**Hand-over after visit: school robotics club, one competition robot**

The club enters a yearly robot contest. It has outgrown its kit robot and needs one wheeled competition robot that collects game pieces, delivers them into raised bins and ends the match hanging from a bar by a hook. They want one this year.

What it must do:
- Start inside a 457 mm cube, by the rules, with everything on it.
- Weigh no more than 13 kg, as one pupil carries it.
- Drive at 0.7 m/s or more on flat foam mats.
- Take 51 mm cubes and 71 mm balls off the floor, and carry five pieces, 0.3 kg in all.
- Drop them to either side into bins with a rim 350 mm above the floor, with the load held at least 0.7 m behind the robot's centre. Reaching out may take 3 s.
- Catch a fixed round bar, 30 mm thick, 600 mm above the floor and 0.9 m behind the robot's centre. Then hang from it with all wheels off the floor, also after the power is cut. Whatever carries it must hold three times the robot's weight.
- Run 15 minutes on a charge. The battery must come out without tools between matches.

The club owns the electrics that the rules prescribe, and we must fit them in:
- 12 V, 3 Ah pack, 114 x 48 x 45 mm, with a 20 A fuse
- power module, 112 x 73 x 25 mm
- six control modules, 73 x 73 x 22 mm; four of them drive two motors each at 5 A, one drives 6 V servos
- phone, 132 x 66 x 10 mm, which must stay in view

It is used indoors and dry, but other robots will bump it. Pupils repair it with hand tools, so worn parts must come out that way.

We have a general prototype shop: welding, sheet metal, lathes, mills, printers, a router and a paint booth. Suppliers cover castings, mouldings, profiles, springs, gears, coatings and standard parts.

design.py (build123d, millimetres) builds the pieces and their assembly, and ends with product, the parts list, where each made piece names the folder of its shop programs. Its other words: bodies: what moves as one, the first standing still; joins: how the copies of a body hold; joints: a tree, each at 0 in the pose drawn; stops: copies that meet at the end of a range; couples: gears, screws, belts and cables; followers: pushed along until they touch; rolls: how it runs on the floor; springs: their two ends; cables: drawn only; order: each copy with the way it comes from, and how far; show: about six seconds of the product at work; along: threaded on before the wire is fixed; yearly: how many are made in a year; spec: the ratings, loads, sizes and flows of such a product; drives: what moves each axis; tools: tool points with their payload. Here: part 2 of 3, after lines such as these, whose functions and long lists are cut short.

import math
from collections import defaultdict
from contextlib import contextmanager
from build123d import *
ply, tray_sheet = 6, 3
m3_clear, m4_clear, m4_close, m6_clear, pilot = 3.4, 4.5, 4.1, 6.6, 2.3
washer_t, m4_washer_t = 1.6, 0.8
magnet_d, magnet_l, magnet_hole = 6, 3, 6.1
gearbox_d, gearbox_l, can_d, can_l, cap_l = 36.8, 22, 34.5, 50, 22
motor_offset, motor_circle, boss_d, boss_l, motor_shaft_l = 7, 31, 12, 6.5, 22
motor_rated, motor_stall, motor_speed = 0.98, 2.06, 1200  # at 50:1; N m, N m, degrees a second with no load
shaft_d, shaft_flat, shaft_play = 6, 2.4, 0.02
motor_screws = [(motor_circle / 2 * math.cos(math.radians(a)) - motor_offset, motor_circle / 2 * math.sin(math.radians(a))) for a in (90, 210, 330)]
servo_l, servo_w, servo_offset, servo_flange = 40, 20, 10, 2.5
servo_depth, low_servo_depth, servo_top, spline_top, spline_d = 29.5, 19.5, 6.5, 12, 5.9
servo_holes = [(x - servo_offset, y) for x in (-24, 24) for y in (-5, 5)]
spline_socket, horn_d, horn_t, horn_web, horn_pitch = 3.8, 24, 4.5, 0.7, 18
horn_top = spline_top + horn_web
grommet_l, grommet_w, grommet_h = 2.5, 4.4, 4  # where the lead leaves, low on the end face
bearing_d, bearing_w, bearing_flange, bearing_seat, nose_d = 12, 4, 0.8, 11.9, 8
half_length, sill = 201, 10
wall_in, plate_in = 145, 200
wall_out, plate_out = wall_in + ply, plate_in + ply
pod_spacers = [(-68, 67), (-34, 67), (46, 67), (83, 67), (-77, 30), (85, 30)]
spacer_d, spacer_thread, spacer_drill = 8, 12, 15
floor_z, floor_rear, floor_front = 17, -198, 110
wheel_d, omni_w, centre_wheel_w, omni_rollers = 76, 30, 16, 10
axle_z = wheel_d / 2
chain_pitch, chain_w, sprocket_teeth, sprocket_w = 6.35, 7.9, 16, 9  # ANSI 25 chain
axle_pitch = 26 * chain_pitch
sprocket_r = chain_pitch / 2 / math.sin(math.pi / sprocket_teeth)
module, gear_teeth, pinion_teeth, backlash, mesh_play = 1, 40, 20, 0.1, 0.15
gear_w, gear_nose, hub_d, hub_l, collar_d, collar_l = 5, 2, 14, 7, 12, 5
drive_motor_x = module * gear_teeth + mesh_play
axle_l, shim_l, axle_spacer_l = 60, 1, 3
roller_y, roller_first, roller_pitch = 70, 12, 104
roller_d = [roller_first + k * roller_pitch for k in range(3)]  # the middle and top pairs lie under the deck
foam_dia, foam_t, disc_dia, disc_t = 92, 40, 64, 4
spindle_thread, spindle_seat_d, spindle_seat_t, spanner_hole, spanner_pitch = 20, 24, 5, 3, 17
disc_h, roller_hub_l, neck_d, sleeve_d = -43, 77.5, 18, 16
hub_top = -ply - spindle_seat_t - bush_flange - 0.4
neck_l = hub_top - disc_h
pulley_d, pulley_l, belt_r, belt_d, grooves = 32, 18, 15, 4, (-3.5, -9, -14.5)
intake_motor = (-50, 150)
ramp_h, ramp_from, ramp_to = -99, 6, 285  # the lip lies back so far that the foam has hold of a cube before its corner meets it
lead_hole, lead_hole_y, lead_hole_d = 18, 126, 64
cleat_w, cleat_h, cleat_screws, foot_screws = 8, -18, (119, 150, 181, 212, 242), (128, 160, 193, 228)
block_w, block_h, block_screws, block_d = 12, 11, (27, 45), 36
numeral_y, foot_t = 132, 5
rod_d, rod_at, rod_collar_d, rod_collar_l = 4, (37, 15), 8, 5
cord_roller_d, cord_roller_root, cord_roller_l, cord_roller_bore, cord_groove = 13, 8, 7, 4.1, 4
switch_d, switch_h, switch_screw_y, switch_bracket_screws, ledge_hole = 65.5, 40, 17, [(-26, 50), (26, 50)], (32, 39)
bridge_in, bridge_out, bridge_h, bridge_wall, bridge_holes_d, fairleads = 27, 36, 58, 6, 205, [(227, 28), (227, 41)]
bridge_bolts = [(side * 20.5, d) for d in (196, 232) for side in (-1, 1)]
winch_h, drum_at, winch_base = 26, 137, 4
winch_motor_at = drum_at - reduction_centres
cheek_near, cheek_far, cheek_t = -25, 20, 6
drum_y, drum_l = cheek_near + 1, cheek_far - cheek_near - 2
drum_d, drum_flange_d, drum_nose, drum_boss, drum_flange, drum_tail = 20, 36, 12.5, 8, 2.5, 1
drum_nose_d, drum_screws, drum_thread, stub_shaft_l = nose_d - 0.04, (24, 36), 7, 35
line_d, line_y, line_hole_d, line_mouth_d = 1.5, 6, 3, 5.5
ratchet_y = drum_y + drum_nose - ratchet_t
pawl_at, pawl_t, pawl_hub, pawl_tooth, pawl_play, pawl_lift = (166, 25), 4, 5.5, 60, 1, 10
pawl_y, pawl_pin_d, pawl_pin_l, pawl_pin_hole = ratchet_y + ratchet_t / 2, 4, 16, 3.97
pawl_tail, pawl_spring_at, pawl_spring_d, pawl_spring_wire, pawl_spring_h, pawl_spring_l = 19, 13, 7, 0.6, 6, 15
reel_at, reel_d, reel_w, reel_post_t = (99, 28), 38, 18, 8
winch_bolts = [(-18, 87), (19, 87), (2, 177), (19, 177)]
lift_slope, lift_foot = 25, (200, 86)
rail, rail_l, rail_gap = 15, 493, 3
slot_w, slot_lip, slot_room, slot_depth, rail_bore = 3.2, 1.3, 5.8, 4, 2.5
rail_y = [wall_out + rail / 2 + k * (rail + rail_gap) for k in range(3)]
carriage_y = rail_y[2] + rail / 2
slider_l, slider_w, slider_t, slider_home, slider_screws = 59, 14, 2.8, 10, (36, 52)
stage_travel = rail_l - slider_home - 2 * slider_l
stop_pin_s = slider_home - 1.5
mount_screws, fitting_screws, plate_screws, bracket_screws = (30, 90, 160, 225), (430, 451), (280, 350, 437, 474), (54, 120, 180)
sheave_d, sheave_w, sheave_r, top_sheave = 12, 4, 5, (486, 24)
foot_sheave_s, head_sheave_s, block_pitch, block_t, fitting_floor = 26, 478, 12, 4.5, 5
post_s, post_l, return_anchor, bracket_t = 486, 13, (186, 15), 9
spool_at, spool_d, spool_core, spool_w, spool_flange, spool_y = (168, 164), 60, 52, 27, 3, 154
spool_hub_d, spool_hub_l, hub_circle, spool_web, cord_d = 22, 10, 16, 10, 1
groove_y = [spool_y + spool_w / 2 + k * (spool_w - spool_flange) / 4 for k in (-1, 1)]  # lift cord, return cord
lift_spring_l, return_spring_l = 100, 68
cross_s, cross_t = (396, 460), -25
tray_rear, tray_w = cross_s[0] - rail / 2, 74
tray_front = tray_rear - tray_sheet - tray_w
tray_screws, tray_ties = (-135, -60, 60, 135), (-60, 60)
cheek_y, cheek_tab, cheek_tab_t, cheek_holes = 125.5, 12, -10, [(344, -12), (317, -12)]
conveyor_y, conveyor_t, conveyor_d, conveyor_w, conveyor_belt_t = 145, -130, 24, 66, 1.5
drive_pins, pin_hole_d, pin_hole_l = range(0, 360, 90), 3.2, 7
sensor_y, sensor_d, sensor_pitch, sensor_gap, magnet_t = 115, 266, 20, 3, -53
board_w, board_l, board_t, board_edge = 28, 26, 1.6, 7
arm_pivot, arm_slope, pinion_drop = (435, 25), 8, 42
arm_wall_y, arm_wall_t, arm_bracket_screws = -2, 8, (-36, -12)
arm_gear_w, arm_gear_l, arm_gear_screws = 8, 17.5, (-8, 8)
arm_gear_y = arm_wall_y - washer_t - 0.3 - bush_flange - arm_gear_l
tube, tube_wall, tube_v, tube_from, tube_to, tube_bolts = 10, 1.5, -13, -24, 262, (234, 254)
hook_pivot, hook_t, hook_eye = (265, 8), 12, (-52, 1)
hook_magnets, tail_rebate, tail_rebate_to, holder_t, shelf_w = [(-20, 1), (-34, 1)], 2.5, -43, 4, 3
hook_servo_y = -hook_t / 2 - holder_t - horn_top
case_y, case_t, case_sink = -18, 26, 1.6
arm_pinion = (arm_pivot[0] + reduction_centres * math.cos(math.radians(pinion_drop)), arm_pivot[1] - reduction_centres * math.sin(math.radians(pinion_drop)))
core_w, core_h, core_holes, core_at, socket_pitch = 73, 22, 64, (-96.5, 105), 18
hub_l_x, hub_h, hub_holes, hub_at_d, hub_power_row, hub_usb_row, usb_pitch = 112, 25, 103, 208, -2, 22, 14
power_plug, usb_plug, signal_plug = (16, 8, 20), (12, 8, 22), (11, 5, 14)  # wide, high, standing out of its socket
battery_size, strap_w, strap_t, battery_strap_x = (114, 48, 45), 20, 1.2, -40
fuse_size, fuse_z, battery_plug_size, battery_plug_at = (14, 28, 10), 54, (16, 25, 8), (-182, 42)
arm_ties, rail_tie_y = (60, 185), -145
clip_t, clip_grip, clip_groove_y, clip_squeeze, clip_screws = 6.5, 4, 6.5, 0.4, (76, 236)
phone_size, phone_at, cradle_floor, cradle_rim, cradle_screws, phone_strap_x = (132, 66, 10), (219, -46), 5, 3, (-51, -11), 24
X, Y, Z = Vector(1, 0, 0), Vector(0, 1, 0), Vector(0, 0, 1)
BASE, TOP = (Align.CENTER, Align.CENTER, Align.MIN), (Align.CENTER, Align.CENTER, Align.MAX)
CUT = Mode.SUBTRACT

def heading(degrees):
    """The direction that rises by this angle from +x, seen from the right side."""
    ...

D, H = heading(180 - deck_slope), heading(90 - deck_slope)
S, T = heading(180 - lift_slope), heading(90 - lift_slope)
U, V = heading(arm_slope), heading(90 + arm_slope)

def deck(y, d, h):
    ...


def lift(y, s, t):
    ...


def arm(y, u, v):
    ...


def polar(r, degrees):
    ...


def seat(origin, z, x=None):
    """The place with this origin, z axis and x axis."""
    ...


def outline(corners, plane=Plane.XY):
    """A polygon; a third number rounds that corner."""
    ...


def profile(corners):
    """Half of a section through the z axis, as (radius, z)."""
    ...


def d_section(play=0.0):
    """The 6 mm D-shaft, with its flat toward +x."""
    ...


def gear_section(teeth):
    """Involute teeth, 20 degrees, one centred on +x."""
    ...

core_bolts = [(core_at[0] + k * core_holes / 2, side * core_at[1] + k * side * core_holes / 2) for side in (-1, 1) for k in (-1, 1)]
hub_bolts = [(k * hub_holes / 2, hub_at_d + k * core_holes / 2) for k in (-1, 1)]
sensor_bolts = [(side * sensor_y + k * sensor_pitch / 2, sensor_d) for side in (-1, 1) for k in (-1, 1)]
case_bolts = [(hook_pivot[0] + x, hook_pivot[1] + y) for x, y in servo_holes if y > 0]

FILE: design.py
def sheave_outer():
    r = sheave_d / 2
    with BuildPart() as part:
        revolve(profile([(2.7, 0.1), (r, 0.1), (r, 0.7), (sheave_r - 0.7, sheave_w / 2), (r, sheave_w - 0.7), (r, sheave_w - 0.1), (2.7, sheave_w - 0.1)]), Axis.Z)
    return part.part


def gearmotor():
    with BuildPart() as part:
        with Locations((-motor_offset, 0, 0)):
            Cylinder(gearbox_d / 2, gearbox_l, align=TOP)
            chamfer(part.edges().filter_by(GeomType.CIRCLE), 0.6)
            Cylinder(can_d / 2, gearbox_l + can_l, align=TOP)
            with PolarLocations(motor_circle / 2, 6, 30):
                Hole(1.5, 5)
        Cylinder(boss_d / 2, boss_l, align=BASE)
        with Locations((0, 0, boss_l)):
            Hole(shaft_d / 2 + 0.03, boss_l + 10)
    return part.part


def encoder_cap():
    with BuildPart() as part:
        with Locations((-motor_offset, 0, -gearbox_l - can_l)):
            Cylinder(17.8, cap_l, align=TOP)
        fillet(part.edges().sort_by(Axis.Z)[0], 3)
    return part.part


def motor_shaft():
    with BuildPart() as part:
        with Locations((0, 0, -9.9)):
            Cylinder((shaft_d - shaft_play) / 2, 9.9 + motor_shaft_l - 12, align=BASE)
        with BuildSketch(Plane.XY.offset(motor_shaft_l)):
            add(d_section(shaft_play))
        extrude(amount=-12)
    return part.part


def servo(depth):
    """The flange's upper face is z = 0, and the output stands on the z axis. The four holes are drawn as the bores of their eyelets"""
    with BuildPart() as part:
        with BuildSketch(Plane.XY.offset(-depth)):
            with Locations((-servo_offset, 0)):
                RectangleRounded(servo_l, servo_w, 1.5)
        extrude(amount=depth + servo_top)
        with BuildSketch():
            with Locations((-servo_offset, 0)):
                RectangleRounded(54, servo_w - 1, 2)
            with Locations(servo_holes):
                Circle(1.8, mode=CUT)
        extrude(amount=-servo_flange)
        with Locations((-servo_offset - servo_l / 2, 0, 0.5 - depth)):
            Box(2 * grommet_l, grommet_w, grommet_h, align=BASE)
        Cylinder(6.5, 8, align=BASE)
        with Locations((0, 0, 8)):
            Hole(spline_d / 2 + 0.05, 8)
    return part.part


def servo_spline():
    """The 25 teeth are drawn as their outside diameter"""
    with BuildPart() as part:
        with Locations((0, 0, spline_top)):
            Cylinder(spline_d / 2, spline_top - 0.1, align=TOP)
            Hole(1.5, 8)
    return part.part


def servo_horn():
    with BuildPart() as part:
        Cylinder(horn_d / 2, horn_t, align=BASE)
        Cylinder(spline_d / 2, spline_socket, align=BASE, mode=CUT)
        Hole(1.6)
        with PolarLocations(horn_pitch / 2, 4):
            Hole(1.5)
    return part.part


def servo_gear():
    with BuildPart() as part:
        extrude(gear_section(pinion_teeth), amount=arm_gear_w)
        Cylinder(spline_d / 2, spline_socket, align=BASE, mode=CUT)
        with Locations((0, 0, arm_gear_w)):
            CounterBoreHole(1.6, 3.2, 2.2)
    return part.part


def roller_axle():
    """The ring that carries one row of an omni wheel's rollers."""
    return profile([(30.5, -1), (32.5, -1), (32.5, 1), (30.5, 1)])


def omni_rollers_row():
    """Each roller spins freely on the ring; here a row is one solid"""
    with BuildPart() as part:
        revolve(roller_axle(), Axis.Z)
        for k in range(omni_rollers):
            plane = Plane(polar(31.2, k * 360 / omni_rollers), x_dir=polar(1, k * 360 / omni_rollers), z_dir=Z)
            with BuildSketch(plane):
                with BuildLine():
                    barrel = ThreePointArc((6.2, -6), (wheel_d / 2 - 31.2, 0), (6.2, 6))
                    Polyline(barrel @ 1, (0, 6), (0, -6), barrel @ 0)
                make_face()
            revolve(axis=Axis(plane.origin, plane.y_dir))
    return part.part


omni_rows = [(omni_w / 2 - 7, 0), (omni_w / 2 + 7, 180 / omni_rollers)]


def omni_hub():
    with BuildPart() as part:
        revolve(profile([(0, 0), (nose_d / 2, 0), (nose_d / 2, 0.5), (9, 0.5), (10, 5), (20, 5), (20, 1.5), (23.5, 1.5), (23.5, omni_w - 1.5), (20, omni_w - 1.5), (20, omni_w - 5),
                         (10, omni_w - 5), (9, omni_w - 0.5), (nose_d / 2, omni_w - 0.5), (nose_d / 2, omni_w), (0, omni_w)]), Axis.Z)
        for z, turn in omni_rows:
            with BuildSketch(Plane.XY.offset(z)):
                with PolarLocations(0, omni_rollers, turn + 180 / omni_rollers):
                    add(outline([(22.5, -0.7), (36.3, -5.1, 1.5), (36.3, 5.1, 1.5), (22.5, 0.7)]))
            extrude(amount=5.5, both=True)
            revolve(Pos(0, 0, z) * roller_axle(), Axis.Z, mode=CUT)
        extrude(d_section(), amount=omni_w, mode=CUT)
    return part.part


def centre_wheel():
    w = centre_wheel_w
    with BuildPart() as part:
        revolve(profile([(0, 0), (8, 0), (8, 6), (29, 6), (29, 1), (32, 1), (32, w - 1), (29, w - 1), (29, w - 6), (8, w - 6), (8, w), (0, w)]), Axis.Z)
        with PolarLocations(18, 6):
            Hole(6)
        extrude(d_section(), amount=w, mode=CUT)
    return part.part


def tyre():
    with BuildPart() as part:
        revolve(profile([(32, 1), (wheel_d / 2, 1, 2), (wheel_d / 2, centre_wheel_w - 1, 2), (32, centre_wheel_w - 1)]), Axis.Z)
    return part.part


def sprocket():
    w = sprocket_w
    with BuildPart() as part:
        revolve(profile([(0, 0), (nose_d / 2, 0), (nose_d / 2, 0.5), (9, 0.5), (9, w - 0.5), (nose_d / 2, w - 0.5), (nose_d / 2, w), (0, w)]), Axis.Z)
        with BuildSketch(Plane.XY.offset(w / 2)):
            Circle(17.8)
            with PolarLocations(sprocket_r, sprocket_teeth):
                Circle(1.7, mode=CUT)
                Polygon((-0.7, -1.5), (2, -2.9), (2, 2.9), (-0.7, 1.5), align=None, mode=CUT)
        extrude(amount=1.4, both=True)
        extrude(d_section(), amount=w, mode=CUT)
    return part.part


def chain():
    """The side plates are drawn as two bands, as wide as the chain is over its pins"""
    pitches, step = round(axle_pitch / chain_pitch), 360 / sprocket_teeth
    run = [(k * chain_pitch, y) for k in range(1, pitches) for y in (-sprocket_r, sprocket_r)]
    wrap = [polar(sprocket_r, 90 + k * step) for k in range(sprocket_teeth // 2 + 1)]
    with BuildPart() as part:
        with BuildSketch(Plane.XY.offset(1.6), Plane.XY.offset(-chain_w / 2)):
            with Locations((axle_pitch / 2, 0)):
                SlotCenterToCenter(axle_pitch, 2 * sprocket_r + 5.6)
                SlotCenterToCenter(axle_pitch, 2 * sprocket_r - 5.6, mode=CUT)
        extrude(amount=chain_w / 2 - 1.6)
        with Locations(run + wrap + [(axle_pitch - x, y) for x, y in wrap]):
            Cylinder(1.65, 3.2)
    return part.part


def round_belt(span, crossed=False):
    """Round two pulleys on the x axis; the runs of a crossed belt bow past each other."""
    lean = math.degrees(math.asin(2 * belt_r / span)) if crossed else 0
    x, y = polar(belt_r, 90 - lean)
    with BuildPart() as part:
        with BuildLine() as path:
            near = ThreePointArc((x, -y), (-belt_r, 0), (x, y))
            far = ThreePointArc(*[(span - x, y), (span + belt_r, 0), (span - x, -y)][::-1 if crossed else 1])
            for a, b, bow in ((near, far, 2.2), (far, near, -2.2)):
                if crossed:
                    Spline(a @ 1, (span / 2, 0, bow), b @ 0, tangents=(a % 1, b % 0))
                else:
                    Line(a @ 1, b @ 0)
        with BuildSketch(Plane(near @ 0, z_dir=near % 0)):
            Circle(belt_d / 2)
        sweep(path=path.wire())
    return part.part


def conveyor_belt():
    r = conveyor_d / 2 + conveyor_belt_t
    with BuildPart() as part:
        with BuildSketch():
            SlotCenterToCenter(2 * conveyor_y, 2 * r)
            with GridLocations(120, 2 * r, 3, 2):
                Rectangle(3, 8)
            SlotCenterToCenter(2 * conveyor_y, conveyor_d, mode=CUT)
        extrude(amount=conveyor_w)
    return part.part


def extension_spring(length):
    """As fitted, from the eye at the origin along x to the eye at that length; the coils are drawn as rings"""
    r, eye, start, end = 4, 2.7, 8, length - 8
    coils = [(start + k, r - 0.4 * (k % 2)) for k in range(end - start + 1)]
    with BuildPart() as part:
        revolve(outline([(start, 0), *coils, (end, 0)]), Axis.X)
        with Locations(seat((length / 2, 0, 0), X)):
            Cylinder(0.45, length - 2 * eye + 1)
        with Locations((0, 0, 0), (length, 0, 0)):
            Cylinder(eye, 1)
            Hole(eye - 1)
    return part.part


def module_outline(length, holes):
    with BuildSketch() as sketch:
        RectangleRounded(length, core_w, 4)
        with GridLocations(holes, core_holes, 2, 2):
            Circle(2.15, mode=CUT)
    return sketch.sketch


def core_module(inboard, end_plugs=(), end=-1):
    """Its sockets are in its +y face and in one end; they are drawn with their keyed plugs in"""
    with BuildPart() as part:
        extrude(module_outline(core_w, core_holes), amount=core_h / 2, both=True)
        for way, row, plugs in ((Y, X, inboard), (X * end, Y, end_plugs)):
            for k, plug in enumerate(plugs):
                if plug:
                    with Locations(seat(way * core_w / 2 + row * socket_pitch * (1 - k), way, row)):
                        Box(*plug, align=BASE)
    return part.part


hub_power_y, hub_usb_y = [socket_pitch * (k - 2.5) for k in range(6)], [usb_pitch * (k - 3) for k in range(7)]


def power_module():
    """Six Powerpole and seven USB sockets, in the face that looks toward the tail; they are drawn with their plugs in"""
    with BuildPart() as part:
        extrude(module_outline(hub_l_x, hub_holes), amount=hub_h / 2, both=True)
        for plug, row, along in ((power_plug, hub_power_row, hub_power_y), (usb_plug, hub_usb_row, hub_usb_y)):
            with Locations([(x, row, -hub_h / 2) for x in along]):
                Box(*plug, align=TOP)
    return part.part


def phone_with_plug():
    long, wide, thick = phone_size
    with BuildPart() as part:
        with BuildSketch():
            RectangleRounded(long, wide, 8)
        extrude(amount=thick)
        with Locations((long / 2 + 5, -5, thick / 2)):
            Box(10, 22, 8)  # an angled USB plug
    return part.part


def rounded_box(size, r):
    with BuildPart() as part:
        Box(*size, align=BASE)
        fillet(part.edges().filter_by(Axis.X), r)
    return part.part


def strap(wide, high, r):
    """A closed loop round a section that stands on the x axis."""
    with BuildPart() as part:
        with BuildSketch():
            with Locations((0, high / 2)):
                RectangleRounded(wide + 2 * strap_t, high + 2 * strap_t, r + strap_t)
                RectangleRounded(wide, high, r, mode=CUT)
        extrude(amount=strap_w / 2, both=True)
    return part.part


def square_tie(side):
    """Round a square section on the z axis and the leads that lie on its +x face."""
    with BuildPart() as part:
        with BuildSketch():
            with Locations((0.7, 0)):
                RectangleRounded(side + 3.4, side + 2, 1)
                Rectangle(side + 1.4, side, mode=CUT)
        extrude(amount=1.5, both=True)
    return part.part


def main_switch():
    with BuildPart() as part:
        with BuildSketch():
            RectangleRounded(42, 20, 2)
        extrude(amount=12)
        Box(24, 12, 12, align=TOP)
        extrude(outline([(-10, 12), (10, 12), (10, 15), (0, 13), (-10, 12.6)], Plane.XZ), amount=6, both=True)
        with GridLocations(2 * switch_screw_y, 0, 2, 1):
            Hole(m3_clear / 2)
    return part.part


# Layout, in the order of assembly

places, bodies, joins, joints, couples, drives, stops, order = defaultdict(list), {"frame": []}, [], [], [], [], [], []
bench = [order]


def copy_of(piece, place, body):
    places[piece].append(place)
    name = f"{piece}-{len(places[piece])}"
    bodies.setdefault(body, []).append(name)
    return name


def step(names, way, travel, **how):
    bench[-1].append({"put": list(names), **(how or {"from": way, "travel": travel})})
    return names[0] if len(names) == 1 else names


def fit(piece, *at, body="frame", way=None, travel=30, **how):
    """One step: copies of a piece, all from the first one's +z unless a way is given."""
    return step([copy_of(piece, place, body) for place in at], way or at[0].z_axis.direction, travel, **how)


def unit(parts, way, travel=30, **how):
    """One step: the parts of a bought unit, each as (piece, place, body)."""
    return step([copy_of(*part) for part in parts], way, travel, **how)


@contextmanager
def group(name, way, travel):
    """Built on the bench, then put in as one."""
    bench.append([])
    yield
    steps = bench.pop()
    bench[-1] += [{"group": name, "steps": steps}, {"put": ["@" + name], "from": way, "travel": travel}]


def hinge(name, on, at, axis, **more):
    joints.append({"name": name, "type": "hinge", "on": on, "moves": name, "at": at, "axis": axis, **more})


def fit_bearing(at, host, body, travel=8):
    outer, inner = unit([("Bearing outer ring", at, "frame"), ("Bearing inner ring", at, body)], at.z_axis.direction, travel)
    joins.append([outer, host, "press"])


def fit_motor(at, body, turn=0, hand=1, parts=("Gearmotor", "Encoder cap", "Gearmotor shaft"), **how):
    """A gearmotor on its three face screws; gives its case, its shaft and the shaft's place."""
    shaft_at = at * Rot(0, 0, turn)
    case, _, shaft = unit(zip(parts, (at, at, shaft_at), ("frame", "frame", body)), -at.z_axis.direction, 60, **how)
    fit("Motor screw", *[at * Pos(x, hand * y, ply) for x, y in motor_screws])
    return case, shaft, shaft_at


def fit_set_screw(at, z, body, d=3, length=4, lock="thread lock"):
    """Its tip bears on the flat of the shaft that runs along this place's z axis."""
    fit(f"Set screw M{d}x{length}, {lock}", at * seat((shaft_flat - shaft_play / 2 + length, 0, z), X), body=body, travel=15)


def fit_servo(kind, at, host, body, way, travel=40):
    return unit([(kind, at, host), (kind + " spline", at, body)], way, travel)


def fit_horn(at, spline, body):
    horn = fit("Servo horn", at * Pos(0, 0, spline_top - spline_socket), body=body, travel=45)
    joins.append([horn, spline, "press"])  # a push fit on the spline's teeth, which its screw keeps on
    fit("Screw M3x6, thread lock", at * Pos(0, 0, horn_top), body=body)


def fit_sheave(at, name, on, way, travel):
    unit([("Sheave inner ring", at, on), ("Sheave", at, name)], way, travel)
    hinge(name, on, at.position, at.z_axis.direction)


SIDES = {"right": -1, "left": 1}
floor_top = floor_z + ply
on_deck, on_lift = seat(deck(0, 0, 0), H, Y), seat(lift(0, 0, 0), T, Y)
motor = {}

# Floor with the controllers: a stack at each wall, and between them a lane for plugs, fingers and the battery
floor = fit("Floor", Pos(0, 0, floor_z))


def module_place(side, level):
    """The left stack is turned over, so that all Powerpoles face the lane."""
    return Pos(core_at[0], side * core_at[1], floor_top + (level + 0.5) * core_h) * Rot(90 + 90 * side, 0, 0)


for level, names in enumerate([("Motor controller",) * 2, ("Motor controller",) * 2, ("Servo controller", "Sensor module")]):
    for piece, side in zip(names, (-1, 1)):
        fit(piece, module_place(side, level), way=Z)
fit("Screw M4x80", *[Pos(x, y, floor_top + 3 * core_h) for x, y in core_bolts], travel=85)
fit("Lock nut M4", *[seat((x, y, floor_z), -Z) for x, y in core_bolts])
joins.append([fit("Battery plug", Pos(*battery_plug_at, floor_top)), floor, "glue"])  # its fixed half is held by foam tape

# Walls with their motors, and the ramp between them
wall = {}
hub_place = on_deck * Pos(0, hub_at_d, ramp_h - ply - hub_h / 2)
phone_place = seat(lift(wall_out, *phone_at), Y, S)
for name, side in SIDES.items():
    out = Y * side
    with group(name + " wall", out, 110):
        wall[name] = fit("Wall", seat((0, side * (wall_in + ply / 2) + ply / 2, 0), -Y, X))
        for k, body in ((-1, " rear wheel"), (0, " drive"), (1, " front wheel")):
            fit_bearing(seat((k * axle_pitch, side * wall_out, axle_z), out), wall[name], name + body)
        for k, body in ((-1, " rear motor"), (1, " front motor")):
            motor[name + body] = fit_motor(seat((k * drive_motor_x, side * wall_in, axle_z), out, -Z), name + body, turn=180 + 180 / gear_teeth, hand=-side)
        motor[name + " spool"] = fit_motor(seat((spool_at[0], side * wall_in, spool_at[1]), out, -X), name + " spool", turn=90 * side, hand=-side)
        fit("Pod spacer", *[seat((x, side * wall_out, z), out) for x, z in pod_spacers])
        fit("Screw M4x16, thread lock", *[seat((x, side * wall_in, z), -out) for x, z in pod_spacers])
    if side < 0:
        with group("ramp", Y, 10):
            ramp = fit("Ramp", on_deck * Pos(0, 0, ramp_h - ply))
            fit("Screw M3x16", *[on_deck * Pos(*at, ramp_h) for at in sensor_bolts])
            fit("Board spacer", *[seat(deck(*at, ramp_h - ply), -H) for at in sensor_bolts])
            fit("Home sensor board", *[seat(deck(k * sensor_y, sensor_d, ramp_h - ply - sensor_gap), -H, -Y) for k in (-1, 1)])
            fit("Lock nut M3", *[seat(deck(*at, ramp_h - ply - sensor_gap - board_t), -H) for at in sensor_bolts])
            fit("Power module", hub_place, way=-H)
            fit("Countersunk screw M4x40", *[on_deck * Pos(*at, ramp_h - 0.12) for at in hub_bolts], travel=45)
            fit("Lock nut M4", *[seat(deck(*at, ramp_h - ply - hub_h), -H) for at in hub_bolts])
    joins += [[wall[name], floor, "glue"], [wall[name], ramp, "glue"]]

# The phone rides outside the left wall, where its screen can be seen and touched
cradle = fit("Phone cradle", phone_place)
fit("Screw M3x16", *[phone_place * Pos(x, 0, cradle_floor - 2) for x in cradle_screws])
fit("Lock nut M3", *[phone_place * seat((x, 0, -ply), -Z) for x in cradle_screws], travel=15)
phone = fit("Phone", phone_place * Pos(0, 0, cradle_floor))
phone_strap = fit("Phone strap", phone_place * seat((phone_strap_x, 0, 1.5), X, Y), in_place="tied")
joins += [[phone_strap, phone, "tie"], [phone_strap, cradle, "tie"]]  # the straps close by hook and loop

# Drive pods: what each axle carries, from the wall outward. Each chain clears gears, wheels and plate by 1.5
for name, side in SIDES.items():
    out, sprockets, treads = Y * side, {}, {}
    for body, k, stack in ((" drive", 0, ("gear", "shim", "sprocket", "collar", "wheel", "sprocket")), (" rear wheel", -1, ("spacer", "collar", "sprocket", "omni")),
                           (" front wheel", 1, ("spacer", "collar", "omni", "sprocket"))):
        body, axle_at, z = name + body, seat((k * axle_pitch, side * wall_in, axle_z), out, Z), ply + 1
        fit("Axle", axle_at * Pos(0, 0, (plate_out - wall_in - axle_l) / 2), body=body, travel=10)
        hinge(body, "frame", axle_at.position, Y)
        for part in stack:
            at = axle_at * Pos(0, 0, z)
            if part == "gear":
                axle_gear = fit("Axle gear", at * Pos(0, 0, gear_nose), body=body, travel=60)
            elif part in ("shim", "spacer"):
                fit("Axle " + part, at, body=body, travel=60)
            elif part == "collar":
                fit("Collar", at, body=body, travel=60)
                fit_set_screw(at, collar_l / 2, body)
            elif part == "sprocket":
                sprockets.setdefault(k, []).append((fit("Sprocket", at, body=body, travel=60), z + sprocket_w / 2))
            elif part == "wheel":
                unit([("Centre wheel", at, body), ("Tyre", at, body)], out, 60)
            else:
                unit([("Omni hub", at, body)] + [("Omni rollers", at * Pos(0, 0, row) * Rot(0, 0, turn), body) for row, turn in omni_rows], out, 60)
            z += {"gear": gear_nose + gear_w, "shim": shim_l, "spacer": axle_spacer_l, "collar": collar_l, "sprocket": sprocket_w, "wheel": centre_wheel_w, "omni": omni_w}[part]
            if part == "gear":
                for end in (" rear motor", " front motor"):
                    case, shaft, shaft_at = motor[name + end]
                    gear_at = shaft_at * Pos(0, 0, ply + 1 + gear_nose)
                    motor_gear = fit("Motor gear", gear_at, body=name + end, travel=55)
                    fit_set_screw(gear_at, gear_w + hub_l / 2, name + end)
                    hinge(name + end, "frame", shaft_at.position, Y)
                    couples.append({"follows": name + end, "drive": body, "ratio": -1, "between": [motor_gear, axle_gear]})
    for k, body, (centre_sprocket, z) in zip((-1, 1), (" rear wheel", " front wheel"), sprockets[0]):
        links = fit("Chain", seat((0, side * (wall_in + z), axle_z), Y, X * k), in_place="opened")
        couples.append({"follows": name + body, "drive": name + " drive", "between": [sprockets[k][0][0], centre_sprocket], "belt": links})
    with group(name + " outer plate", out, 15):
        plate = fit("Outer plate", seat((0, side * (plate_in + ply / 2) + ply / 2, 0), -Y, X))
        for k, body in ((-1, " rear wheel"), (0, " drive"), (1, " front wheel")):
            fit_bearing(seat((k * axle_pitch, side * plate_in, axle_z), -out), plate, name + body)
    fit("Screw M4x16, thread lock", *[seat((x, side * plate_out, z), out) for x, z in pod_spacers])
    for joint, end in ((" drive", " rear motor"), (" front motor", " front motor")):  # both motors of a side are geared 1:1 to its centre axle
        drives.append({"joint": name + joint, "by": motor[name + end][:2], "rated": motor_rated, "peak": motor_stall, "speed": motor_speed})

# Slide stacks
sliders, stop_pins = {}, {}


def fit_slider(side, level, foot, body):
    """A foot slider faces inboard and a top slider outboard; the two in one gap meet at full travel."""
    facing = -side if foot else side
    at = seat(lift(side * rail_y[level] + facing * rail / 2, slider_home if foot else rail_l, 0), Y * facing, S if foot else -S)
    sliders[side, level, foot] = fit("Slider", at, body=body)
    fit("Countersunk screw M3x14, thread lock", *[at * Pos(x, 0, slider_t - 0.1) for x in slider_screws], body=body)


def fit_block(side, level, s, way, name, body):
    at = seat(lift(side * rail_y[level], s, rail / 2), T, way)
    fit("Sheave block", at, body=body)
    fit("Screw M3x16, thread lock", at * Pos(block_pitch, 0, block_t), body=body)
    fit_sheave(at * Pos(0, 0, block_t + 0.5), name, body, T, 10)
    fit("Screw M3x20, thread lock", at * Pos(0, 0, block_t + 0.5 + sheave_w), body=body)


def fit_stop_pin(side, level, body):
    stop_pins[side, level] = fit("Stop pin, thread lock", seat(lift(side * (rail_y[level] - rail / 2 + slot_depth), stop_pin_s, 0), Y * -side), body=body)


spring_eye_t = rail / 2 + post_l + 0.5
for name, side in SIDES.items():
    out, stage = Y * side, name + " stage"
    rail_at = [seat(lift(side * y, 0, 0), S, T) for y in rail_y]
    with group(name + " slide", out, 20):
        fit("Fixed rail", rail_at[0])
        fit_slider(side, 0, False, "frame")
        with group(name + " stages", -S, rail_l + 5):
            fit("Middle rail", rail_at[1], body=stage)
            fit_slider(side, 1, True, stage)
            fit_slider(side, 1, False, stage)
            with group(name + " last stage", -S, rail_l + 5):
                fit("Last rail", rail_at[2], body="carriage")
                fit_slider(side, 2, True, "carriage")
            fit_stop_pin(side, 1, stage)
        fit_stop_pin(side, 0, "frame")
        fit(name.capitalize() + " top fitting", seat(lift(side * rail_y[0], 0, 0), Y, S), way=T)
        fit("Screw M3x16, thread lock", *[seat(lift(side * rail_y[0], s, rail / 2 + fitting_floor), T) for s in fitting_screws])
        fit_sheave(seat(lift(side * (rail_y[0] - sheave_w / 2), *top_sheave), out), name + " top sheave", "frame", T, 25)
        fit("Screw M3x25", seat(lift(side * (rail_y[0] + rail / 2), *top_sheave), out))
        fit("Lock nut M3", seat(lift(side * (rail_y[0] - 12), *top_sheave), -out))
        fit_block(side, 1, foot_sheave_s, S, name + " foot sheave", stage)
        fit_block(side, 1, head_sheave_s, -S, name + " head sheave", stage)
        fit_block(side, 2, foot_sheave_s, S, name + " last sheave", "carriage")
        fit("Spring post", seat(lift(side * rail_y[2], post_s, rail / 2), T), body="carriage")
        fit("Lift spring", seat(lift(side * rail_y[2], post_s, spring_eye_t), T, -S), body="carriage")
        fit("Screw M3x25", seat(lift(side * rail_y[2], post_s, spring_eye_t + 0.5), T), body="carriage")
        for s in clip_screws * (side < 0):
            at = seat(lift(-rail_y[0], s, -rail / 2), -T, -S)
            fit("Lead clip", at)
            fit("Screw M3x16, thread lock", at * Pos(0, 0, clip_grip))
    fit("Screw M3x16, thread lock", *[seat(lift(side * wall_in, s, 0), -out) for s in mount_screws], path=[-out * 120, Z * 150])
    joints.append({"name": stage, "type": "slide", "on": "frame", "moves": stage, "at": lift(side * rail_y[1], 0, 0), "axis": S, "range": [0, stage_travel]})
    stops += [{"joint": stage, "at": 0, "between": [sliders[side, 1, True], stop_pins[side, 0]]},
              {"joint": stage, "at": stage_travel, "between": [sliders[side, 1, True], sliders[side, 0, False]]}]
joints.append({"name": "carriage", "type": "slide", "on": "right stage", "moves": "carriage", "at": lift(-rail_y[2], 0, 0), "axis": S, "range": [0, stage_travel]})
stops += [{"joint": "carriage", "at": 0, "between": [sliders[-1, 2, True], stop_pins[-1, 1]]},
          {"joint": "carriage", "at": stage_travel, "between": [sliders[-1, 2, True], sliders[-1, 1, False]]}]

# Deck with intake, winch, switch and numerals
rollers = {f"{name} {row} roller": (side * roller_y, d) for name, side in SIDES.items() for row, d in zip(("front", "middle", "top"), roller_d)}
pulleys = {"intake": intake_motor, **rollers}
belts = [("Short belt", "intake", "right middle roller", 0), ("Top belt", "intake", "right top roller", 2), ("Crossed belt", "intake", "left middle roller", 1),
         ("Roller belt", "right middle roller", "right front roller", 2), ("Roller belt", "left middle roller", "left front roller", 2), ("Roller belt", "left middle roller", "left top roller", 0)]
belt_span = {piece: math.dist(pulleys[a], pulleys[b]) for piece, a, b, _ in belts}
with group("deck", D, 300):
    panel = fit("Deck", on_deck * Pos(0, 0, -ply))
    with group("fairlead", H, 45):
        fit("Bridge", on_deck)
        fit("Fairlead bar", *[seat(deck(-bridge_in, *at), Y) for at in fairleads], way=D)
        for side in (-1, 1):
            fit("Screw M4x16, thread lock", *[seat(deck(side * bridge_out, *at), Y * side) for at in fairleads])
    for pair in (bridge_bolts[:2], bridge_bolts[2:]):
        fit("Washer M4", *[seat(deck(*at, -ply), -H) for at in pair])
        fit("Screw M4x20", *[seat(deck(*at, -ply - m4_washer_t), -H) for at in pair])
        fit("Washer M4", *[on_deck * Pos(*at, bridge_wall) for at in pair], path=[H * 9, D * 60])
        fit("Lock nut M4", *[on_deck * Pos(*at, bridge_wall + m4_washer_t) for at in pair], path=[H * 8, D * 60])

    wheels = {}
    for name, at in rollers.items():
        hub_at = on_deck * Pos(*at, hub_top)
        with group(name, -H, 25):
            hub = wheels[name] = fit("Roller hub", hub_at, body=name)
            bushes = [fit("Bush", hub_at, body=name), fit("Bush", hub_at * seat((0, 0, -roller_hub_l), -Z), body=name)]
            disc = fit("Roller disc", hub_at * Pos(0, 0, -neck_l - disc_t), body=name, way=-H, travel=50)
            foam = fit("Foam roller", hub_at * Pos(0, 0, -neck_l - disc_t - foam_t), body=name, way=-H, travel=50)
            fit("Roller spindle", seat(deck(*at, -ply - spindle_seat_t), -H), travel=105)
            fit("Spindle seat", on_deck * Pos(*at, -ply - spindle_seat_t))
        joins += [[bush, hub, "press"] for bush in bushes] + [[disc, hub, "glue"], [foam, disc, "glue"], [foam, hub, "glue"]]
    fit("Washer M6", *[on_deck * Pos(*at, 0) for at in rollers.values()])
    fit("Lock nut M6", *[on_deck * Pos(*at, washer_t) for at in rollers.values()], travel=15)

    winch_frame = fit("Winch frame", on_deck, travel=50)
    fit("Screw M4x16", *[on_deck * Pos(*at, winch_base) for at in winch_bolts], travel=50)
    fit("Lock nut M4", *[seat(deck(*at, -ply), -H) for at in winch_bolts])
    fit_bearing(seat(deck(cheek_near, drum_at, winch_h), Y), winch_frame, "winch")
    fit_bearing(seat(deck(cheek_far, drum_at, winch_h), -Y), winch_frame, "winch")
    motor["winch"] = fit_motor(seat(deck(cheek_near - cheek_t, winch_motor_at, winch_h), Y, D), "winch motor", turn=90 + 180 / pinion_teeth, parts=("Winch gearmotor", "Encoder cap", "Gearmotor shaft"))
    drum_place, ratchet_place = seat(deck(drum_y, drum_at, winch_h), Y, H), seat(deck(ratchet_y, drum_at, winch_h), Y, D)
    with group("drum", H, 45):
        fit("Drum", drum_place, body="winch")
        ratchet = fit("Ratchet", ratchet_place, body="winch", way=-Y)
        winch_gear = fit("Winch gear", ratchet_place * Pos(0, 0, -gear_w), body="winch", way=-Y)
        fit("Screw M3x16, thread lock", *[ratchet_place * seat((*polar(hub_circle / 2, 45 + 90 * k), -gear_w), -Z) for k in range(4)], body="winch")
    for side, z in zip((-1, 1), drum_screws):
        fit("Winch stub", seat(deck(line_y + side * (line_hole_d + stub_shaft_l) / 2 + side - stub_shaft_l / 2, drum_at, winch_h), Y, H), body="winch", way=Y * side, travel=40)
        fit_set_screw(drum_place, z, "winch", 4, 6, "nylon patch")
    pinion_at = motor["winch"][2] * Pos(0, 0, ratchet_y - gear_w - cheek_near + cheek_t)
    pinion = fit("Winch pinion", pinion_at, body="winch motor", path=[Y * 20, H * 40])
    fit_set_screw(pinion_at, gear_w + hub_l / 2, "winch motor")
    reel_place = seat(deck(line_y, *reel_at), Y, D)
    fit("Line reel", reel_place, way=H, travel=45)
    fit("Screw M4x16, nylon patch", reel_place * Pos(0, 0, reel_w / 2 + reel_post_t))
    pawl_spring_foot = deck(pawl_y, pawl_at[0] + pawl_spring_at, pawl_spring_h)
    pawl_spring = fit("Pawl spring", seat(pawl_spring_foot, H))
    pawl = fit("Pawl", seat(deck(pawl_y, *pawl_at), Y, D), body="pawl", path=[H * 3 + D, H * 30])
    joins.append([fit("Pawl pin", seat(deck(pawl_y - pawl_pin_l / 2, *pawl_at), Y), travel=20), winch_frame, "press"])

    for name, side in SIDES.items():
        fit("Cleat", seat(deck(side * (wall_in - cleat_w / 2), 0, 0), Y, D), way=-H)
        fit(name.capitalize() + " numerals", seat((0, side * numeral_y, 0), Y * side, X * -side), way=H)
        fit("Tapping screw 19", *[on_deck * Pos(side * (wall_in - cleat_w / 2), d, foot_t) for d in foot_screws])
        fit("Corner block", seat(deck(side * (wall_in - block_w / 2), 0, 0), Y, D), way=H)
        fit("Tapping screw 13", seat(deck(side * (wall_in - block_w / 2), block_d, -ply), -H))
    switch_bracket = fit("Switch bracket", on_deck)
    fit("Tapping screw 13", *[seat(deck(*at, -ply), -H) for at in switch_bracket_screws])
    fit("Main switch", on_deck * Pos(0, switch_d, switch_h))
    fit("Tapping screw 19", *[on_deck * Pos(side * switch_screw_y, switch_d, switch_h + 12) for side in (-1, 1)])

    motor["intake"] = fit_motor(seat(deck(*intake_motor, 0), -H, Y), "intake", hand=-1, parts=("Intake gearmotor", "Intake encoder cap", "Intake gearmotor shaft"))
    pulley_at = on_deck * Pos(*intake_motor, hub_top)
    wheels["intake"] = fit("Motor pulley", pulley_at, body="intake", path=[-H * 11, Y * -intake_motor[0], -H * 90])
    fit_set_screw(pulley_at, grooves[0], "intake", 3, 10)
    for name, at in pulleys.items():
        hinge(name, "frame", deck(*at, 0), H)
    for piece, a, b, groove in belts:
        start, end = (deck(*pulleys[k], hub_top + grooves[groove]) for k in (a, b))
        belt = fit(piece, seat(start, H, end - start), in_place="wound")  # a closed loop, about 6% short: it lies round the hubs' necks while the rollers are bolted on, and is then rolled into its grooves
        couples.append({"follows": b, "drive": a, "between": [wheels[b], wheels[a]], "belt": belt, "crossed": piece == "Crossed belt"})
for side in (-1, 1):
    fit("Tapping screw 13", *[seat(deck(side * wall_out, d, h), Y * side) for d, h in [(d, cleat_h) for d in cleat_screws] + [(d, block_h / 2) for d in block_screws]])
fit("Cross rod", seat(deck(0, *rod_at), Y), travel=2 * plate_out)


def fit_rod_collar(side, y):
    at = seat(deck(side * y, *rod_at), Y * side, X)
    fit("Rod collar", at, travel=60)
    fit("Set screw M2.5x3, thread lock", at * seat((rod_d / 2 + 3, 0, rod_collar_l / 2), X), travel=15)


cord_roller_room = cord_roller_l / 2 + 0.2
for side in (-1, 1):
    fit_rod_collar(side, wall_out)
    fit_rod_collar(side, groove_y[1] - cord_roller_room - rod_collar_l)
# The winch only hauls in: the sprung pawl clicks over the teeth and holds the robot whenever the motor stops or the power fails.
hinge("winch", "frame", deck(0, drum_at, winch_h), Y)
hinge("winch motor", "frame", deck(0, winch_motor_at, winch_h), Y)
hinge("pawl", "frame", deck(pawl_y, *pawl_at), -Y, range=[0, pawl_lift])
couples.append({"follows": "winch motor", "drive": "winch", "ratio": -gear_teeth / pinion_teeth, "between": [pinion, winch_gear]})
# The intake is run at 250 rpm: a cube then coasts 70 mm up the ramp, and needs 30 from pair to pair and 53 over the crest.
# The tray takes five cubes in two layers: the belt steps 55 after the first and after the second, and 90 back after the fourth.
drives += [{"joint": "intake", "by": motor["intake"][:2], "rated": 0.59, "peak": 1.37, "speed": 1980},
           {"joint": "winch", "by": motor["winch"][:2], "rated": 1.8, "peak": 3.9, "speed": 600}]

# Spools. Screws in PETG and polycarbonate are locked by a nylon patch, as liquid thread lock cracks both.
cord_per_degree = math.pi * (spool_core + cord_d) / 360
spool_turn = 2 * stage_travel / cord_per_degree
for name, side in SIDES.items():
    body = name + " spool"
    at = motor[body][2] * Pos(0, 0, spool_y - wall_in)
    fit("Spool hub", at, body=body)
    fit_set_screw(at, spool_hub_l / 2, body, 4, 6, "nylon patch")
    roller_at = seat(deck(side * groove_y[1], *rod_at), Y * side)  # it stands in the spool's outer groove and keeps the return cord there, so the two go on together
    unit([("Spool", at, body), ("Cord roller", roller_at, name + " cord roller")], Y * side, 45)
    hinge(name + " cord roller", "frame", roller_at.position, Y)
    fit_rod_collar(side, groove_y[1] + cord_roller_room)
    fit("Screw M3x16, nylon patch", *[at * Pos(*polar(hub_circle / 2, 45 + 90 * k), spool_hub_l + spool_web) for k in range(4)], body=body)
    hinge(body, "frame", at.position, Y, range=[0, spool_turn])
    drives.append({"joint": body, "by": motor[body][:2], "rated": motor_rated, "peak": motor_stall, "speed": motor_speed})
# One cord a side runs over both stages, so the carriage moves as far as the cord and the stages go out one after the other; here they share the way evenly
# Each spool pulls its own side, and the encoders keep the two in step; here the left side follows the right through the carriage
# At the end of the stroke, weight and slider friction ask 35 N of each cord; a spool gives 37 N lasting and 78 N at stall.
couples += [{"follows": "right stage", "drive": "right spool", "ratio": cord_per_degree / 2, "cable": True},
            {"follows": "carriage", "drive": "right spool", "ratio": cord_per_degree / 2, "cable": True},
            {"follows": "left spool", "drive": "carriage", "ratio": 2 / cord_per_degree, "cable": True},
            {"follows": "left stage", "drive": "left spool", "ratio": cord_per_degree / 2, "cable": True}]

# Carriage
return_eye, side_plates = (return_anchor[0], return_anchor[1] + 0.5), {}

for name, side in SIDES.items():
    out = Y * side
    fit("Foot bracket", seat(lift(side * (carriage_y + bracket_t / 2), 0, 0), Y, S), body="carriage", way=out)
    fit("Screw M3x20, thread lock", *[seat(lift(side * (carriage_y + bracket_t), s, 0), out) for s in bracket_screws], body="carriage")
    fit("Return spring", seat(lift(side * (carriage_y + bracket_t / 2), *return_eye), T, -S), body="carriage")
    fit("Tapping screw 13", seat(lift(side * (carriage_y + bracket_t / 2), return_eye[0], return_eye[1] + 0.5), T), body="carriage")
    side_plates[name] = fit("Carriage plate", seat(lift(side * (carriage_y + ply / 2), 0, 0), Y, S), body="carriage", way=out)
    fit("Screw M3x16, thread lock", *[seat(lift(side * (carriage_y + ply), s, 0), out) for s in plate_screws[side < 0:]], body="carriage")
clip_at = seat(lift(-carriage_y - ply, plate_screws[0], 0), -Y, S)
fit("Lead clip", clip_at, body="carriage")
fit("Screw M3x20, thread lock", clip_at * Pos(0, 0, clip_grip), body="carriage")
plug_at = clip_at * Pos(26, 3, 0)
joins.append([fit("Lead plug", plug_at, body="carriage"), side_plates["right"], "glue"])  # foam tape

with group("tray", S, 250):
    fit("Cross rail", seat(lift(-carriage_y, cross_s[0], cross_t), Y, S), body="carriage")
    with group("conveyor", -S, 20):
        back = fit("Tray back", seat(lift(0, tray_rear, 0), -S, Y), body="carriage")
        conveyor_servo_at = seat(lift(conveyor_y, tray_rear, conveyor_t), -S, Y)
        conveyor_drive = fit_servo("Conveyor servo", conveyor_servo_at, "carriage", "conveyor", S)
        fit("Screw M3x10", *[conveyor_servo_at * Pos(x, y, tray_sheet) for x, y in servo_holes], body="carriage")
        fit("Lock nut M3", *[conveyor_servo_at * seat((x, y, -servo_flange), -Z, Y) for x, y in servo_holes], body="carriage")
        fit_horn(conveyor_servo_at, conveyor_drive[1], "conveyor")
        fit("Drive pin, thread lock", *[conveyor_servo_at * Pos(*polar(horn_pitch / 2, a), horn_top - horn_t + 10) for a in drive_pins], body="conveyor")
        drive_roller = fit("Drive roller", conveyor_servo_at * Pos(0, 0, horn_top), body="conveyor")
        axles = (-conveyor_y, *tray_ties)
        fit("Tray tie", *[seat(lift(y, tray_rear - tray_sheet, conveyor_t), -S) for y in axles], body="carriage")
        fit("Screw M4x10, nylon patch", *[seat(lift(y, tray_rear, conveyor_t), S) for y in axles], body="carriage")
        idler = fit("Idler roller", seat(lift(-conveyor_y, tray_rear - tray_sheet - 0.5, conveyor_t), -S), body="conveyor idler", travel=80)
        band = fit("Conveyor belt", seat(lift(0, tray_front + 1.5 + conveyor_w, conveyor_t), -S, Y), body="carriage", travel=75)
        with group("tray front", -S, 30):
            front = fit("Tray front", seat(lift(0, tray_front, 0), -S, Y), body="carriage")
            fit("Roller stub", seat(lift(conveyor_y, tray_front, conveyor_t), S), body="carriage")
            fit("Screw M4x10, nylon patch", seat(lift(conveyor_y, tray_front - tray_sheet, conveyor_t), -S), body="carriage")
            magnets = fit("Magnet", *[seat(lift(k * sensor_y, tray_front, magnet_t), -S) for k in (-1, 1)], body="carriage")
        fit("Screw M4x10, nylon patch", *[seat(lift(y, tray_front - tray_sheet, conveyor_t), -S) for y in axles], body="carriage")
    fit("Screw M3x16, nylon patch", *[seat(lift(y, tray_rear - tray_sheet, cross_t), -S) for y in tray_screws], body="carriage")
    cheeks = fit("Tray cheek", *[seat(lift(k * cheek_y, 0, 0), Y, S) for k in (-1, 1)], body="carriage", way=-S)
    joins += [[cheek, back, "glue"] for cheek in cheeks] + [[magnet, front, "glue"] for magnet in magnets]
for side in (-1, 1):
    fit("Screw M3x20, thread lock", seat(lift(side * (carriage_y + ply), cross_s[0], cross_t), Y * side), body="carriage")
rear_rail = fit("Cross rail", seat(lift(-carriage_y, cross_s[1], cross_t), Y, S), body="carriage", way=S, travel=60)
for side in (-1, 1):
    fit("Screw M3x20, thread lock", seat(lift(side * (carriage_y + ply), cross_s[1], cross_t), Y * side), body="carriage")
hinge("conveyor", "carriage", lift(conveyor_y, tray_rear, conveyor_t), S)
hinge("conveyor idler", "carriage", lift(-conveyor_y, tray_rear, conveyor_t), S)
couples.append({"follows": "conveyor idler", "drive": "conveyor", "between": [idler, drive_roller], "belt": band})
drives.append({"joint": "conveyor", "by": conveyor_drive, "rated": 0.2, "peak": 0.5, "speed": 1380})

# Arm and hook
fit("Arm bracket", on_lift, body="carriage")
fit("Screw M3x16, thread lock", *[on_lift * Pos(y, s, cross_t + rail / 2 + fitting_floor) for y in arm_bracket_screws for s in cross_s], body="carriage")
arm_servo_at = seat(lift(arm_wall_y - servo_flange, *arm_pinion), -Y, S)
arm_drive = fit_servo("Arm servo", arm_servo_at, "carriage", "arm pinion", -Y)
fit("Tapping screw 9", *[arm_servo_at * Pos(x, y, 0) for x, y in servo_holes], body="carriage")
servo_gear_at = seat(arm_servo_at.position, -Y, heading(180 - lift_slope + pinion_drop + 180 / pinion_teeth))
arm_pinion_gear = fit("Servo gear", servo_gear_at * Pos(0, 0, spline_top - spline_socket), body="arm pinion", travel=10)
fit("Screw M3x6, thread lock", servo_gear_at * Pos(0, 0, spline_top + 2), body="arm pinion")
with group("arm", -Y, 25):
    gear_at = seat(arm(arm_gear_y, 0, 0), Y, U)
    arm_gear = fit("Arm gear", gear_at, body="arm")
    bushes = [fit("Bush", gear_at * seat((0, 0, 0), -Z), body="arm"), fit("Bush", gear_at * Pos(0, 0, arm_gear_l), body="arm")]
    fit("Arm spindle", seat(arm(arm_wall_y - washer_t, 0, 0), -Y), body="carriage", travel=45)
    fit("Washer M6", seat(arm(arm_wall_y - washer_t, 0, 0), Y), body="carriage")
    arm_tube = fit("Arm tube", seat(arm(arm_gear_y - tube / 2, 0, tube_v), -Y, U), body="arm")
    fit("Screw M3x8, thread lock", *[seat(arm(arm_gear_y - tube_wall, u, tube_v), -Y) for u in arm_gear_screws], body="arm")
    fit("Hook case", seat(arm(case_y, 0, 0), -Y, U), body="arm", way=U, travel=45)
    fit("Black screw M3x30", *[seat(arm(case_y - case_t + case_sink, u, tube_v), -Y) for u in tube_bolts], body="arm", travel=35)
    fit("Lock nut M3", *[seat(arm(case_y, u, tube_v), Y) for u in tube_bolts], body="arm")
    hook_servo_at = seat(arm(hook_servo_y, *hook_pivot), Y, U)
    hook_drive = fit_servo("Low servo", hook_servo_at, "arm", "hook", Y)
    fit("Screw M3x25", *[seat(arm(case_y - case_t + case_sink, *at), -Y) for at in case_bolts], body="arm")
    fit("Lock nut M3", *[seat(arm(hook_servo_y, *at), Y, V) for at in case_bolts], body="arm")
    fit_horn(hook_servo_at, hook_drive[1], "hook")
    hook_place = seat(arm(0, *hook_pivot), -Y, U)
    holder = fit("Hook holder", hook_place, body="hook", way=Y)
    fit("Countersunk screw M3x8, nylon patch", *[hook_servo_at * Pos(k * horn_pitch / 2, 0, horn_top + holder_t - 0.1) for k in (-1, 1)], body="hook")
    holder_magnets = fit("Magnet", *[hook_place * Pos(*at, hook_t / 2) for at in hook_magnets], body="hook", way=Y)
fit("Lock nut M6", seat(arm(arm_wall_y + arm_wall_t, 0, 0), Y, S), body="carriage")
joins += [[bush, arm_gear, "press"] for bush in bushes] + [[arm_pinion_gear, arm_drive[1], "press"]]  # the pinion is a push fit on the spline's teeth
joins += [[fit("Arm tie", seat(arm(arm_gear_y - tube / 2, u, tube_v), U, -Y), body="arm", in_place="tied"), arm_tube, "tie"] for u in arm_ties]
joins.append([fit("Rail tie", seat(lift(rail_tie_y, cross_s[1], cross_t), Y, S), body="carriage", in_place="tied"), rear_rail, "tie"])
with group("loose hook", U, 85):
    hook = fit("Hook", hook_place, body="release")
    loose_magnets = fit("Magnet", *[hook_place * Pos(*at, hook_t / 2 - magnet_l) for at in hook_magnets], body="release")
joins += [[magnet, holder, "glue"] for magnet in holder_magnets] + [[magnet, hook, "glue"] for magnet in loose_magnets]
# Once the hook is round the bar the lift comes home, and the hook pulls out of its holder: the robot then hangs on hook, line and winch alone.
joints.append({"name": "release", "type": "slide", "on": "hook", "moves": "release", "at": hook_place.position, "axis": U, "range": [0, 2 * stage_travel],
               "comes_out": True, "holds_by": [loose_magnets[0], holder_magnets[0]]})
stops.append({"joint": "release", "at": 0, "between": [hook, holder]})
hinge("arm", "carriage", arm(0, 0, 0), -Y, range=[0, 180])
hinge("arm pinion", "carriage", lift(0, *arm_pinion), -Y)
hinge("hook", "arm", arm(0, *hook_pivot), -Y, range=[-90, 90])
couples.append({"follows": "arm pinion", "drive": "arm", "ratio": -gear_teeth / pinion_teeth, "between": [arm_pinion_gear, arm_gear]})
drives += [{"joint": "arm", "by": arm_drive, "rated": 1.5, "peak": 3.8, "speed": 150}, {"joint": "hook", "by": hook_drive, "rated": 0.35, "peak": 0.9, "speed": 300}]

# The battery slides in from the tail, last of all, and out again between matches; the fuse comes out with it
battery_rear = -battery_size[0] / 2
with group("battery", -X, half_length - battery_rear + 5):
    battery = fit("Battery", Pos(0, 0, floor_top))
    joins.append([fit("Fuse holder", seat((battery_rear, 0, fuse_z), -X, Z)), battery, "glue"])  # foam tape
battery_strap = fit("Battery strap", seat((battery_strap_x, 0, floor_z), X, Y), in_place="tied")
joins += [[battery_strap, battery, "tie"], [battery_strap, floor, "tie"]]

# Electrics: 12 V from the NiMH pack through its 20 A fuse, its plug at the tail and the main switch, which cuts every drive, to the power module.
#   12 V, 5 A a channel lasting and a stalled motor's 5.5 A for a moment: right stack, the right drive motors, then intake and winch; left stack, the left drive motors, then both spools.
#     Each motor has a red and a black lead of 1.3 mm2.
#   5 V, 10 mA each: the motors' Hall encoders, by four-core leads to the same controllers; both home sensors, by three-core leads to the sensor module.
#   6 V, 5 A from the servo controller: arm, hook and conveyor servos by the coiled lead, the plug on the carriage and a three-core lead each. The coiled lead has
#     two cores of 0.5 mm2 and three signal cores; its 2.9 m lose 0.6 V at the arm servo's 2.5 A and 1.1 V at 5 A. It opens to 4.7 times its closed length.
#   5 V USB from the power module's hub: the phone and all six modules.
# Encoder, USB and coiled leads are drawn as their sheaths, and the turns of cord and line on spools and drum are left out
cables = []
RED, DARK, BROWN, ORANGE, LINE = "#8e1420 rubber", "black rubber", "#4a2412 rubber", "#c85a1e rubber", "#e8dcc8 plastic"
core_d, motor_lead_d, encoder_lead_d, main_lead_d, usb_lead_d = 1.2, 2.4, 2.6, 2.8, 3


def on(body, *points):
    return [(body, Vector(p)) for p in points]


def cable(d, finish, through):
    cables.append({"d": d, "finish": finish, "through": through})


def smooth(points, taut=False):
    """A way through these points. A taut cord keeps the direction of its long runs; a lead bends evenly."""
    through = []
    for k, (body, p) in enumerate(points):
        runs = [b[1] - a[1] for a, b in zip(points[max(k - 1, 0):k + 1], points[max(k - 1, 0) + 1:k + 2])]
        through.append([body, p, sum((run if taut else run.normalized() for run in runs), Vector()).normalized()])
    return through


def rounded(points, radius):
    """A way that runs straight from corner to corner, and rounds each."""
    runs = [b[1] - a[1] for a, b in zip(points, points[1:])]
    backs = [0] + [max(radius * math.tan(math.radians(a.get_angle(b)) / 2), 1) for a, b in zip(runs, runs[1:])] + [0]
    room = [min((run.length - 0.5) / (a + b), 1) for run, a, b in zip(runs, backs, backs[1:])]
    through = [[*points[0], runs[0].normalized()]]
    for k, (body, p) in enumerate(points[1:-1]):
        back = backs[k + 1] * min(room[k:k + 2])
        through += [[body, p + run.normalized() * back * way, run.normalized()] for run, way in ((runs[k], -1), (runs[k + 1], 1))]
    return through + [[*points[-1], runs[-1].normalized()]]


def lead(d, finish, *points):
    cable(d, finish, rounded(on("frame", *points), 3.2 * d))


def ribbon(points, across, pins=None, ends=None):
    """The three cores of a servo or sensor lead, side by side: ground, supply and signal. pins, ends: the step from core to core at its start and at its end."""
    steps = [pins or across * core_d] * 2 + [across * core_d] * (len(points) - 4) + [ends or across * core_d] * 2
    for k, finish in enumerate((BROWN, RED, ORANGE)):
        cable(core_d, finish, rounded([(body, p + offset * (k - 1)) for (body, p), offset in zip(points, steps)], 5 * core_d))


def check_cord(y, anchor_s, length, t, aside):
    """The cord's tail, from the knot at a spring's free eye along the spring to its anchor; its slack lies in a loop."""
    eye = anchor_s - length
    way = [(0, eye - 2.8, 0), (2, eye - 7, 3), (7, eye - 6, 4), (8, eye, 3), (5, eye + 10, 1), (5, anchor_s - 10, 1), (2.8, anchor_s - 2, 0)]
    cable(cord_d, LINE, smooth(on("carriage", *[lift(y + aside * out, s, t + up) for out, s, up in way]), taut=True))


for name, side in SIDES.items():
    first, second, third = (side * y for y in rail_y)
    cord_t, wrap, bracket_y = rail / 2 + block_t + 0.5 + sheave_w / 2, side * sheave_r, side * (carriage_y + bracket_t / 2)
    hub_at, reel = Vector(spool_at[0], 0, spool_at[1]), (spool_core + cord_d) / 2
    flat = lambda y, s, way: [lift(y - wrap, s, cord_t), lift(y, s + way * sheave_r, cord_t), lift(y + wrap, s, cord_t)]
    cable(cord_d, LINE, smooth(on(name + " spool", hub_at + Y * side * groove_y[0] + heading(72) * reel)
          + on("frame", *[lift(first, top_sheave[0] + s, top_sheave[1] + t) for s, t in ((0, sheave_r), (sheave_r, 0), (0, -sheave_r))])
          + on(name + " stage", *flat(second, foot_sheave_s, -1), *flat(second, head_sheave_s, 1))
          + on("carriage", *flat(third, foot_sheave_s, -1), lift(third, post_s - lift_spring_l - 2, spring_eye_t)), taut=True))
    cable(cord_d, LINE, smooth(on(name + " spool", hub_at + Y * side * groove_y[1] + heading(-20) * reel)
          + on("frame", *[deck(side * groove_y[1], *rod_at) + heading(a) * ((cord_roller_root + cord_d) / 2) for a in (-20, -65, -110)])
          + on("carriage", lift(bracket_y, return_eye[0] - return_spring_l - 2, return_eye[1])), taut=True))
    check_cord(third, post_s, lift_spring_l, spring_eye_t, side)
    check_cord(bracket_y, return_eye[0], return_spring_l, return_eye[1], -side)
# The reel keeps the winch line at 2 N, and pays it out through the standing drum as fast as lift and arm move. The line is polyester-sheathed and bears 1500 N.
over_bar = [deck(line_y, fairleads[1][0] + d, fairleads[1][1] + h) for d, h in (polar((spacer_d + line_d) / 2, a) for a in (-84, -42))]
cable(line_d, DARK, smooth(on("frame", deck(line_y, reel_at[0] + reel_d / 2 + 1.5, reel_at[1]), *[deck(line_y, drum_at + k * (drum_d / 2 - 1), winch_h) for k in (-1, 1)], *over_bar)
      + on("release", arm(hook_t / 2 + line_d / 2, hook_pivot[0] + hook_eye[0], hook_pivot[1] + hook_eye[1])), taut=True))

lanes = {-1: 0, 1: 0}


def down_to_floor(side):
    """The next free way through the holes in deck and ramp, and along the floor past the battery."""
    a, b = 3 * (lanes[side] % 3 - 1), 3 * (lanes[side] // 3 - 1)
    lanes[side] += 1
    y, d = side * (lead_hole_y + a), lead_hole_d + b
    foot = deck(y, d, ramp_h - ply - 15 - a)
    return [deck(y, d, 11), foot, (foot.X, side * (36 + b), foot.Z), (-25, side * (36 + b), foot.Z)]


def inboard_plug(side, level, k, plug, pole, lane):
    """The corner in the lane, and the back of a module's plug that faces it."""
    back = (module_place(side, level) * Pos(socket_pitch * (1 - k) + 4 * pole, core_w / 2 + plug[2], 0)).position
    return [Vector(back.X, side * lane, back.Z), back]


def end_plug(side, level, k, plug, clear, end=-1):
    """A corner so far behind it, and the back of a plug in a module's end."""
    back = (module_place(side, level) * Pos(end * (core_w / 2 + plug[2]), socket_pitch * (1 - k), 0)).position
    return [back + X * end * clear, back]


def hub_plug(y, row, plug, clear):
    back = deck(y, hub_at_d + row, ramp_h - ply - hub_h - plug[2])
    return [back, back - H * clear]


def motor_leads(start, spread, hole, side, level, channel):
    """Red, black and encoder leads from a motor's cap, by a hole in the deck or straight along the floor, to a controller's channel."""
    for k, (d, finish) in enumerate(((motor_lead_d, RED), (motor_lead_d, DARK), (encoder_lead_d, DARK))):
        way = [Vector(p) + spread * (2.8 * (k - 1)) for p in start] + (down_to_floor(side) if hole else [])
        if k < 2:
            end = inboard_plug(side, level, channel + 1, power_plug, 1 - 2 * k, 35.5 - 2.5 * (2 * channel + k))
            lead(d, finish, *way, end[0] + X * (-72 - end[0].X), *end)
        else:
            end = end_plug(side, level, channel, signal_plug, 10 + 3 * channel)
            lead(d, finish, *way, (-72, side * 44, end[0].Z + 9 + 3 * channel), (end[0].X, side * 44, end[0].Z + 9 + 3 * channel), *end)


cap_y, cap_z = wall_in - gearbox_l - can_l - cap_l, axle_z + motor_offset
for side in (-1, 1):
    motor_leads([(8 - drive_motor_x, side * cap_y, cap_z + 5), (8 - drive_motor_x, side * 38, cap_z + 5)], Z, False, side, 0, 0)
    motor_leads([(drive_motor_x, side * cap_y, cap_z + 3), (drive_motor_x, side * 33, cap_z + 3), (-25, side * 33, cap_z + 3)], Z, False, side, 0, 1)
beside_motor = [deck(44, 88, 15), deck(lead_hole_y - 14, 88, 11)]
motor_leads([deck(-cap_y, 66, 50), deck(-40, 66, 50), deck(-32, 84, 62), deck(36, 84, 62), *[p + D * 6 + H * 3 for p in beside_motor]], (D - H).normalized(), True, 1, 1, 0)
motor_leads([deck(cap_y, 66, 44), deck(41, 66, 44), deck(41, 86, 38), *beside_motor], (D + H).normalized(), True, 1, 1, 1)
motor_leads([deck(-62, 133, 84), deck(-65, 120, 84), deck(-76, 90, 54), deck(-128, 87, 50), deck(-128, 84, 13)], (D + H).normalized(), True, -1, 1, 0)
motor_leads([deck(-107, 83.5, 19.5), deck(-107, 64, 12)], Y, True, -1, 1, 1)

fuse_x, plug_z = battery_rear - fuse_size[2], floor_top + battery_plug_size[2] / 2
plug_end = lambda way, pole, clear=0: Vector(battery_plug_at[0] + 4 * pole, battery_plug_at[1] + way * (battery_plug_size[1] / 2 + clear), plug_z)
on_floor = floor_top + main_lead_d / 2 + 0.1
inlet = lambda pole: hub_plug(hub_power_y[3] + 4 * pole, hub_power_row, power_plug, 12)[::-1]
lead(main_lead_d, RED, (battery_rear, -16, 32), (fuse_x - 12, -16, 32), (fuse_x - 12, -8, fuse_z), (fuse_x, -8, fuse_z))
lead(main_lead_d, RED, (fuse_x, 8, fuse_z), (fuse_x - 18, 8, fuse_z), (-130, 12, plug_z + 3), plug_end(-1, -1, 17), plug_end(-1, -1))
lead(main_lead_d, DARK, (battery_rear, 16, 32), (-90, 16, 32), (-130, 18, plug_z), plug_end(-1, 1, 11), plug_end(-1, 1))
lead(main_lead_d, DARK, plug_end(1, 1), plug_end(1, 1, 10), (-145, 60, on_floor), (-100, 56, on_floor), (-64, 34, on_floor + 2), (-62, 28, 72), *inlet(-1))
to_switch = [plug_end(1, -1), plug_end(1, -1, 14), (-145, 64, on_floor), (-90, 62, on_floor), (-55, 44, on_floor)]
for y, end in ((-5, to_switch[::-1]), (5, [(-58, 31, 42), (-58, 31, 74), *inlet(1)])):
    lead(main_lead_d, RED, deck(y, switch_d + 3, switch_h - 12), deck(y, switch_d + 6, 17 + y / 2), deck(46, switch_d + 8, 17 + y / 2), deck(70, 68, 11 + y / 2), *down_to_floor(1), *end)
for side, level, socket in ((-1, 0, 0), (-1, 1, 1), (-1, 2, 2), (1, 1, 4), (1, 0, 5)):
    for pole, finish in ((1, RED), (-1, DARK)):
        start, end = hub_plug(hub_power_y[socket] + 4 * pole, hub_power_row, power_plug, 6), inboard_plug(side, level, 0, power_plug, pole, 31 + 3 * (level < 2) * (2 - level))
        lead(motor_lead_d, finish, *start, *[end[0] + Vector(4, 0, 76 - end[0].Z)] * (level < 2), *end)
for side in (-1, 1):
    for level in range(3):
        start = hub_plug(side * hub_usb_y[6 - level], hub_usb_row, usb_plug, 12)
        if level < 2:
            end = end_plug(side, level, 2, usb_plug, 11)
            lead(usb_lead_d, DARK, *start, (-118, side * (42 - 4 * level), 90), (-140, side * (48 - 4 * level), 72 + 4 * level), (end[0].X, side * 66, end[0].Z + 9), *end)
        else:
            lead(usb_lead_d, DARK, *start, *inboard_plug(side, level, 2, usb_plug, 0, 24))
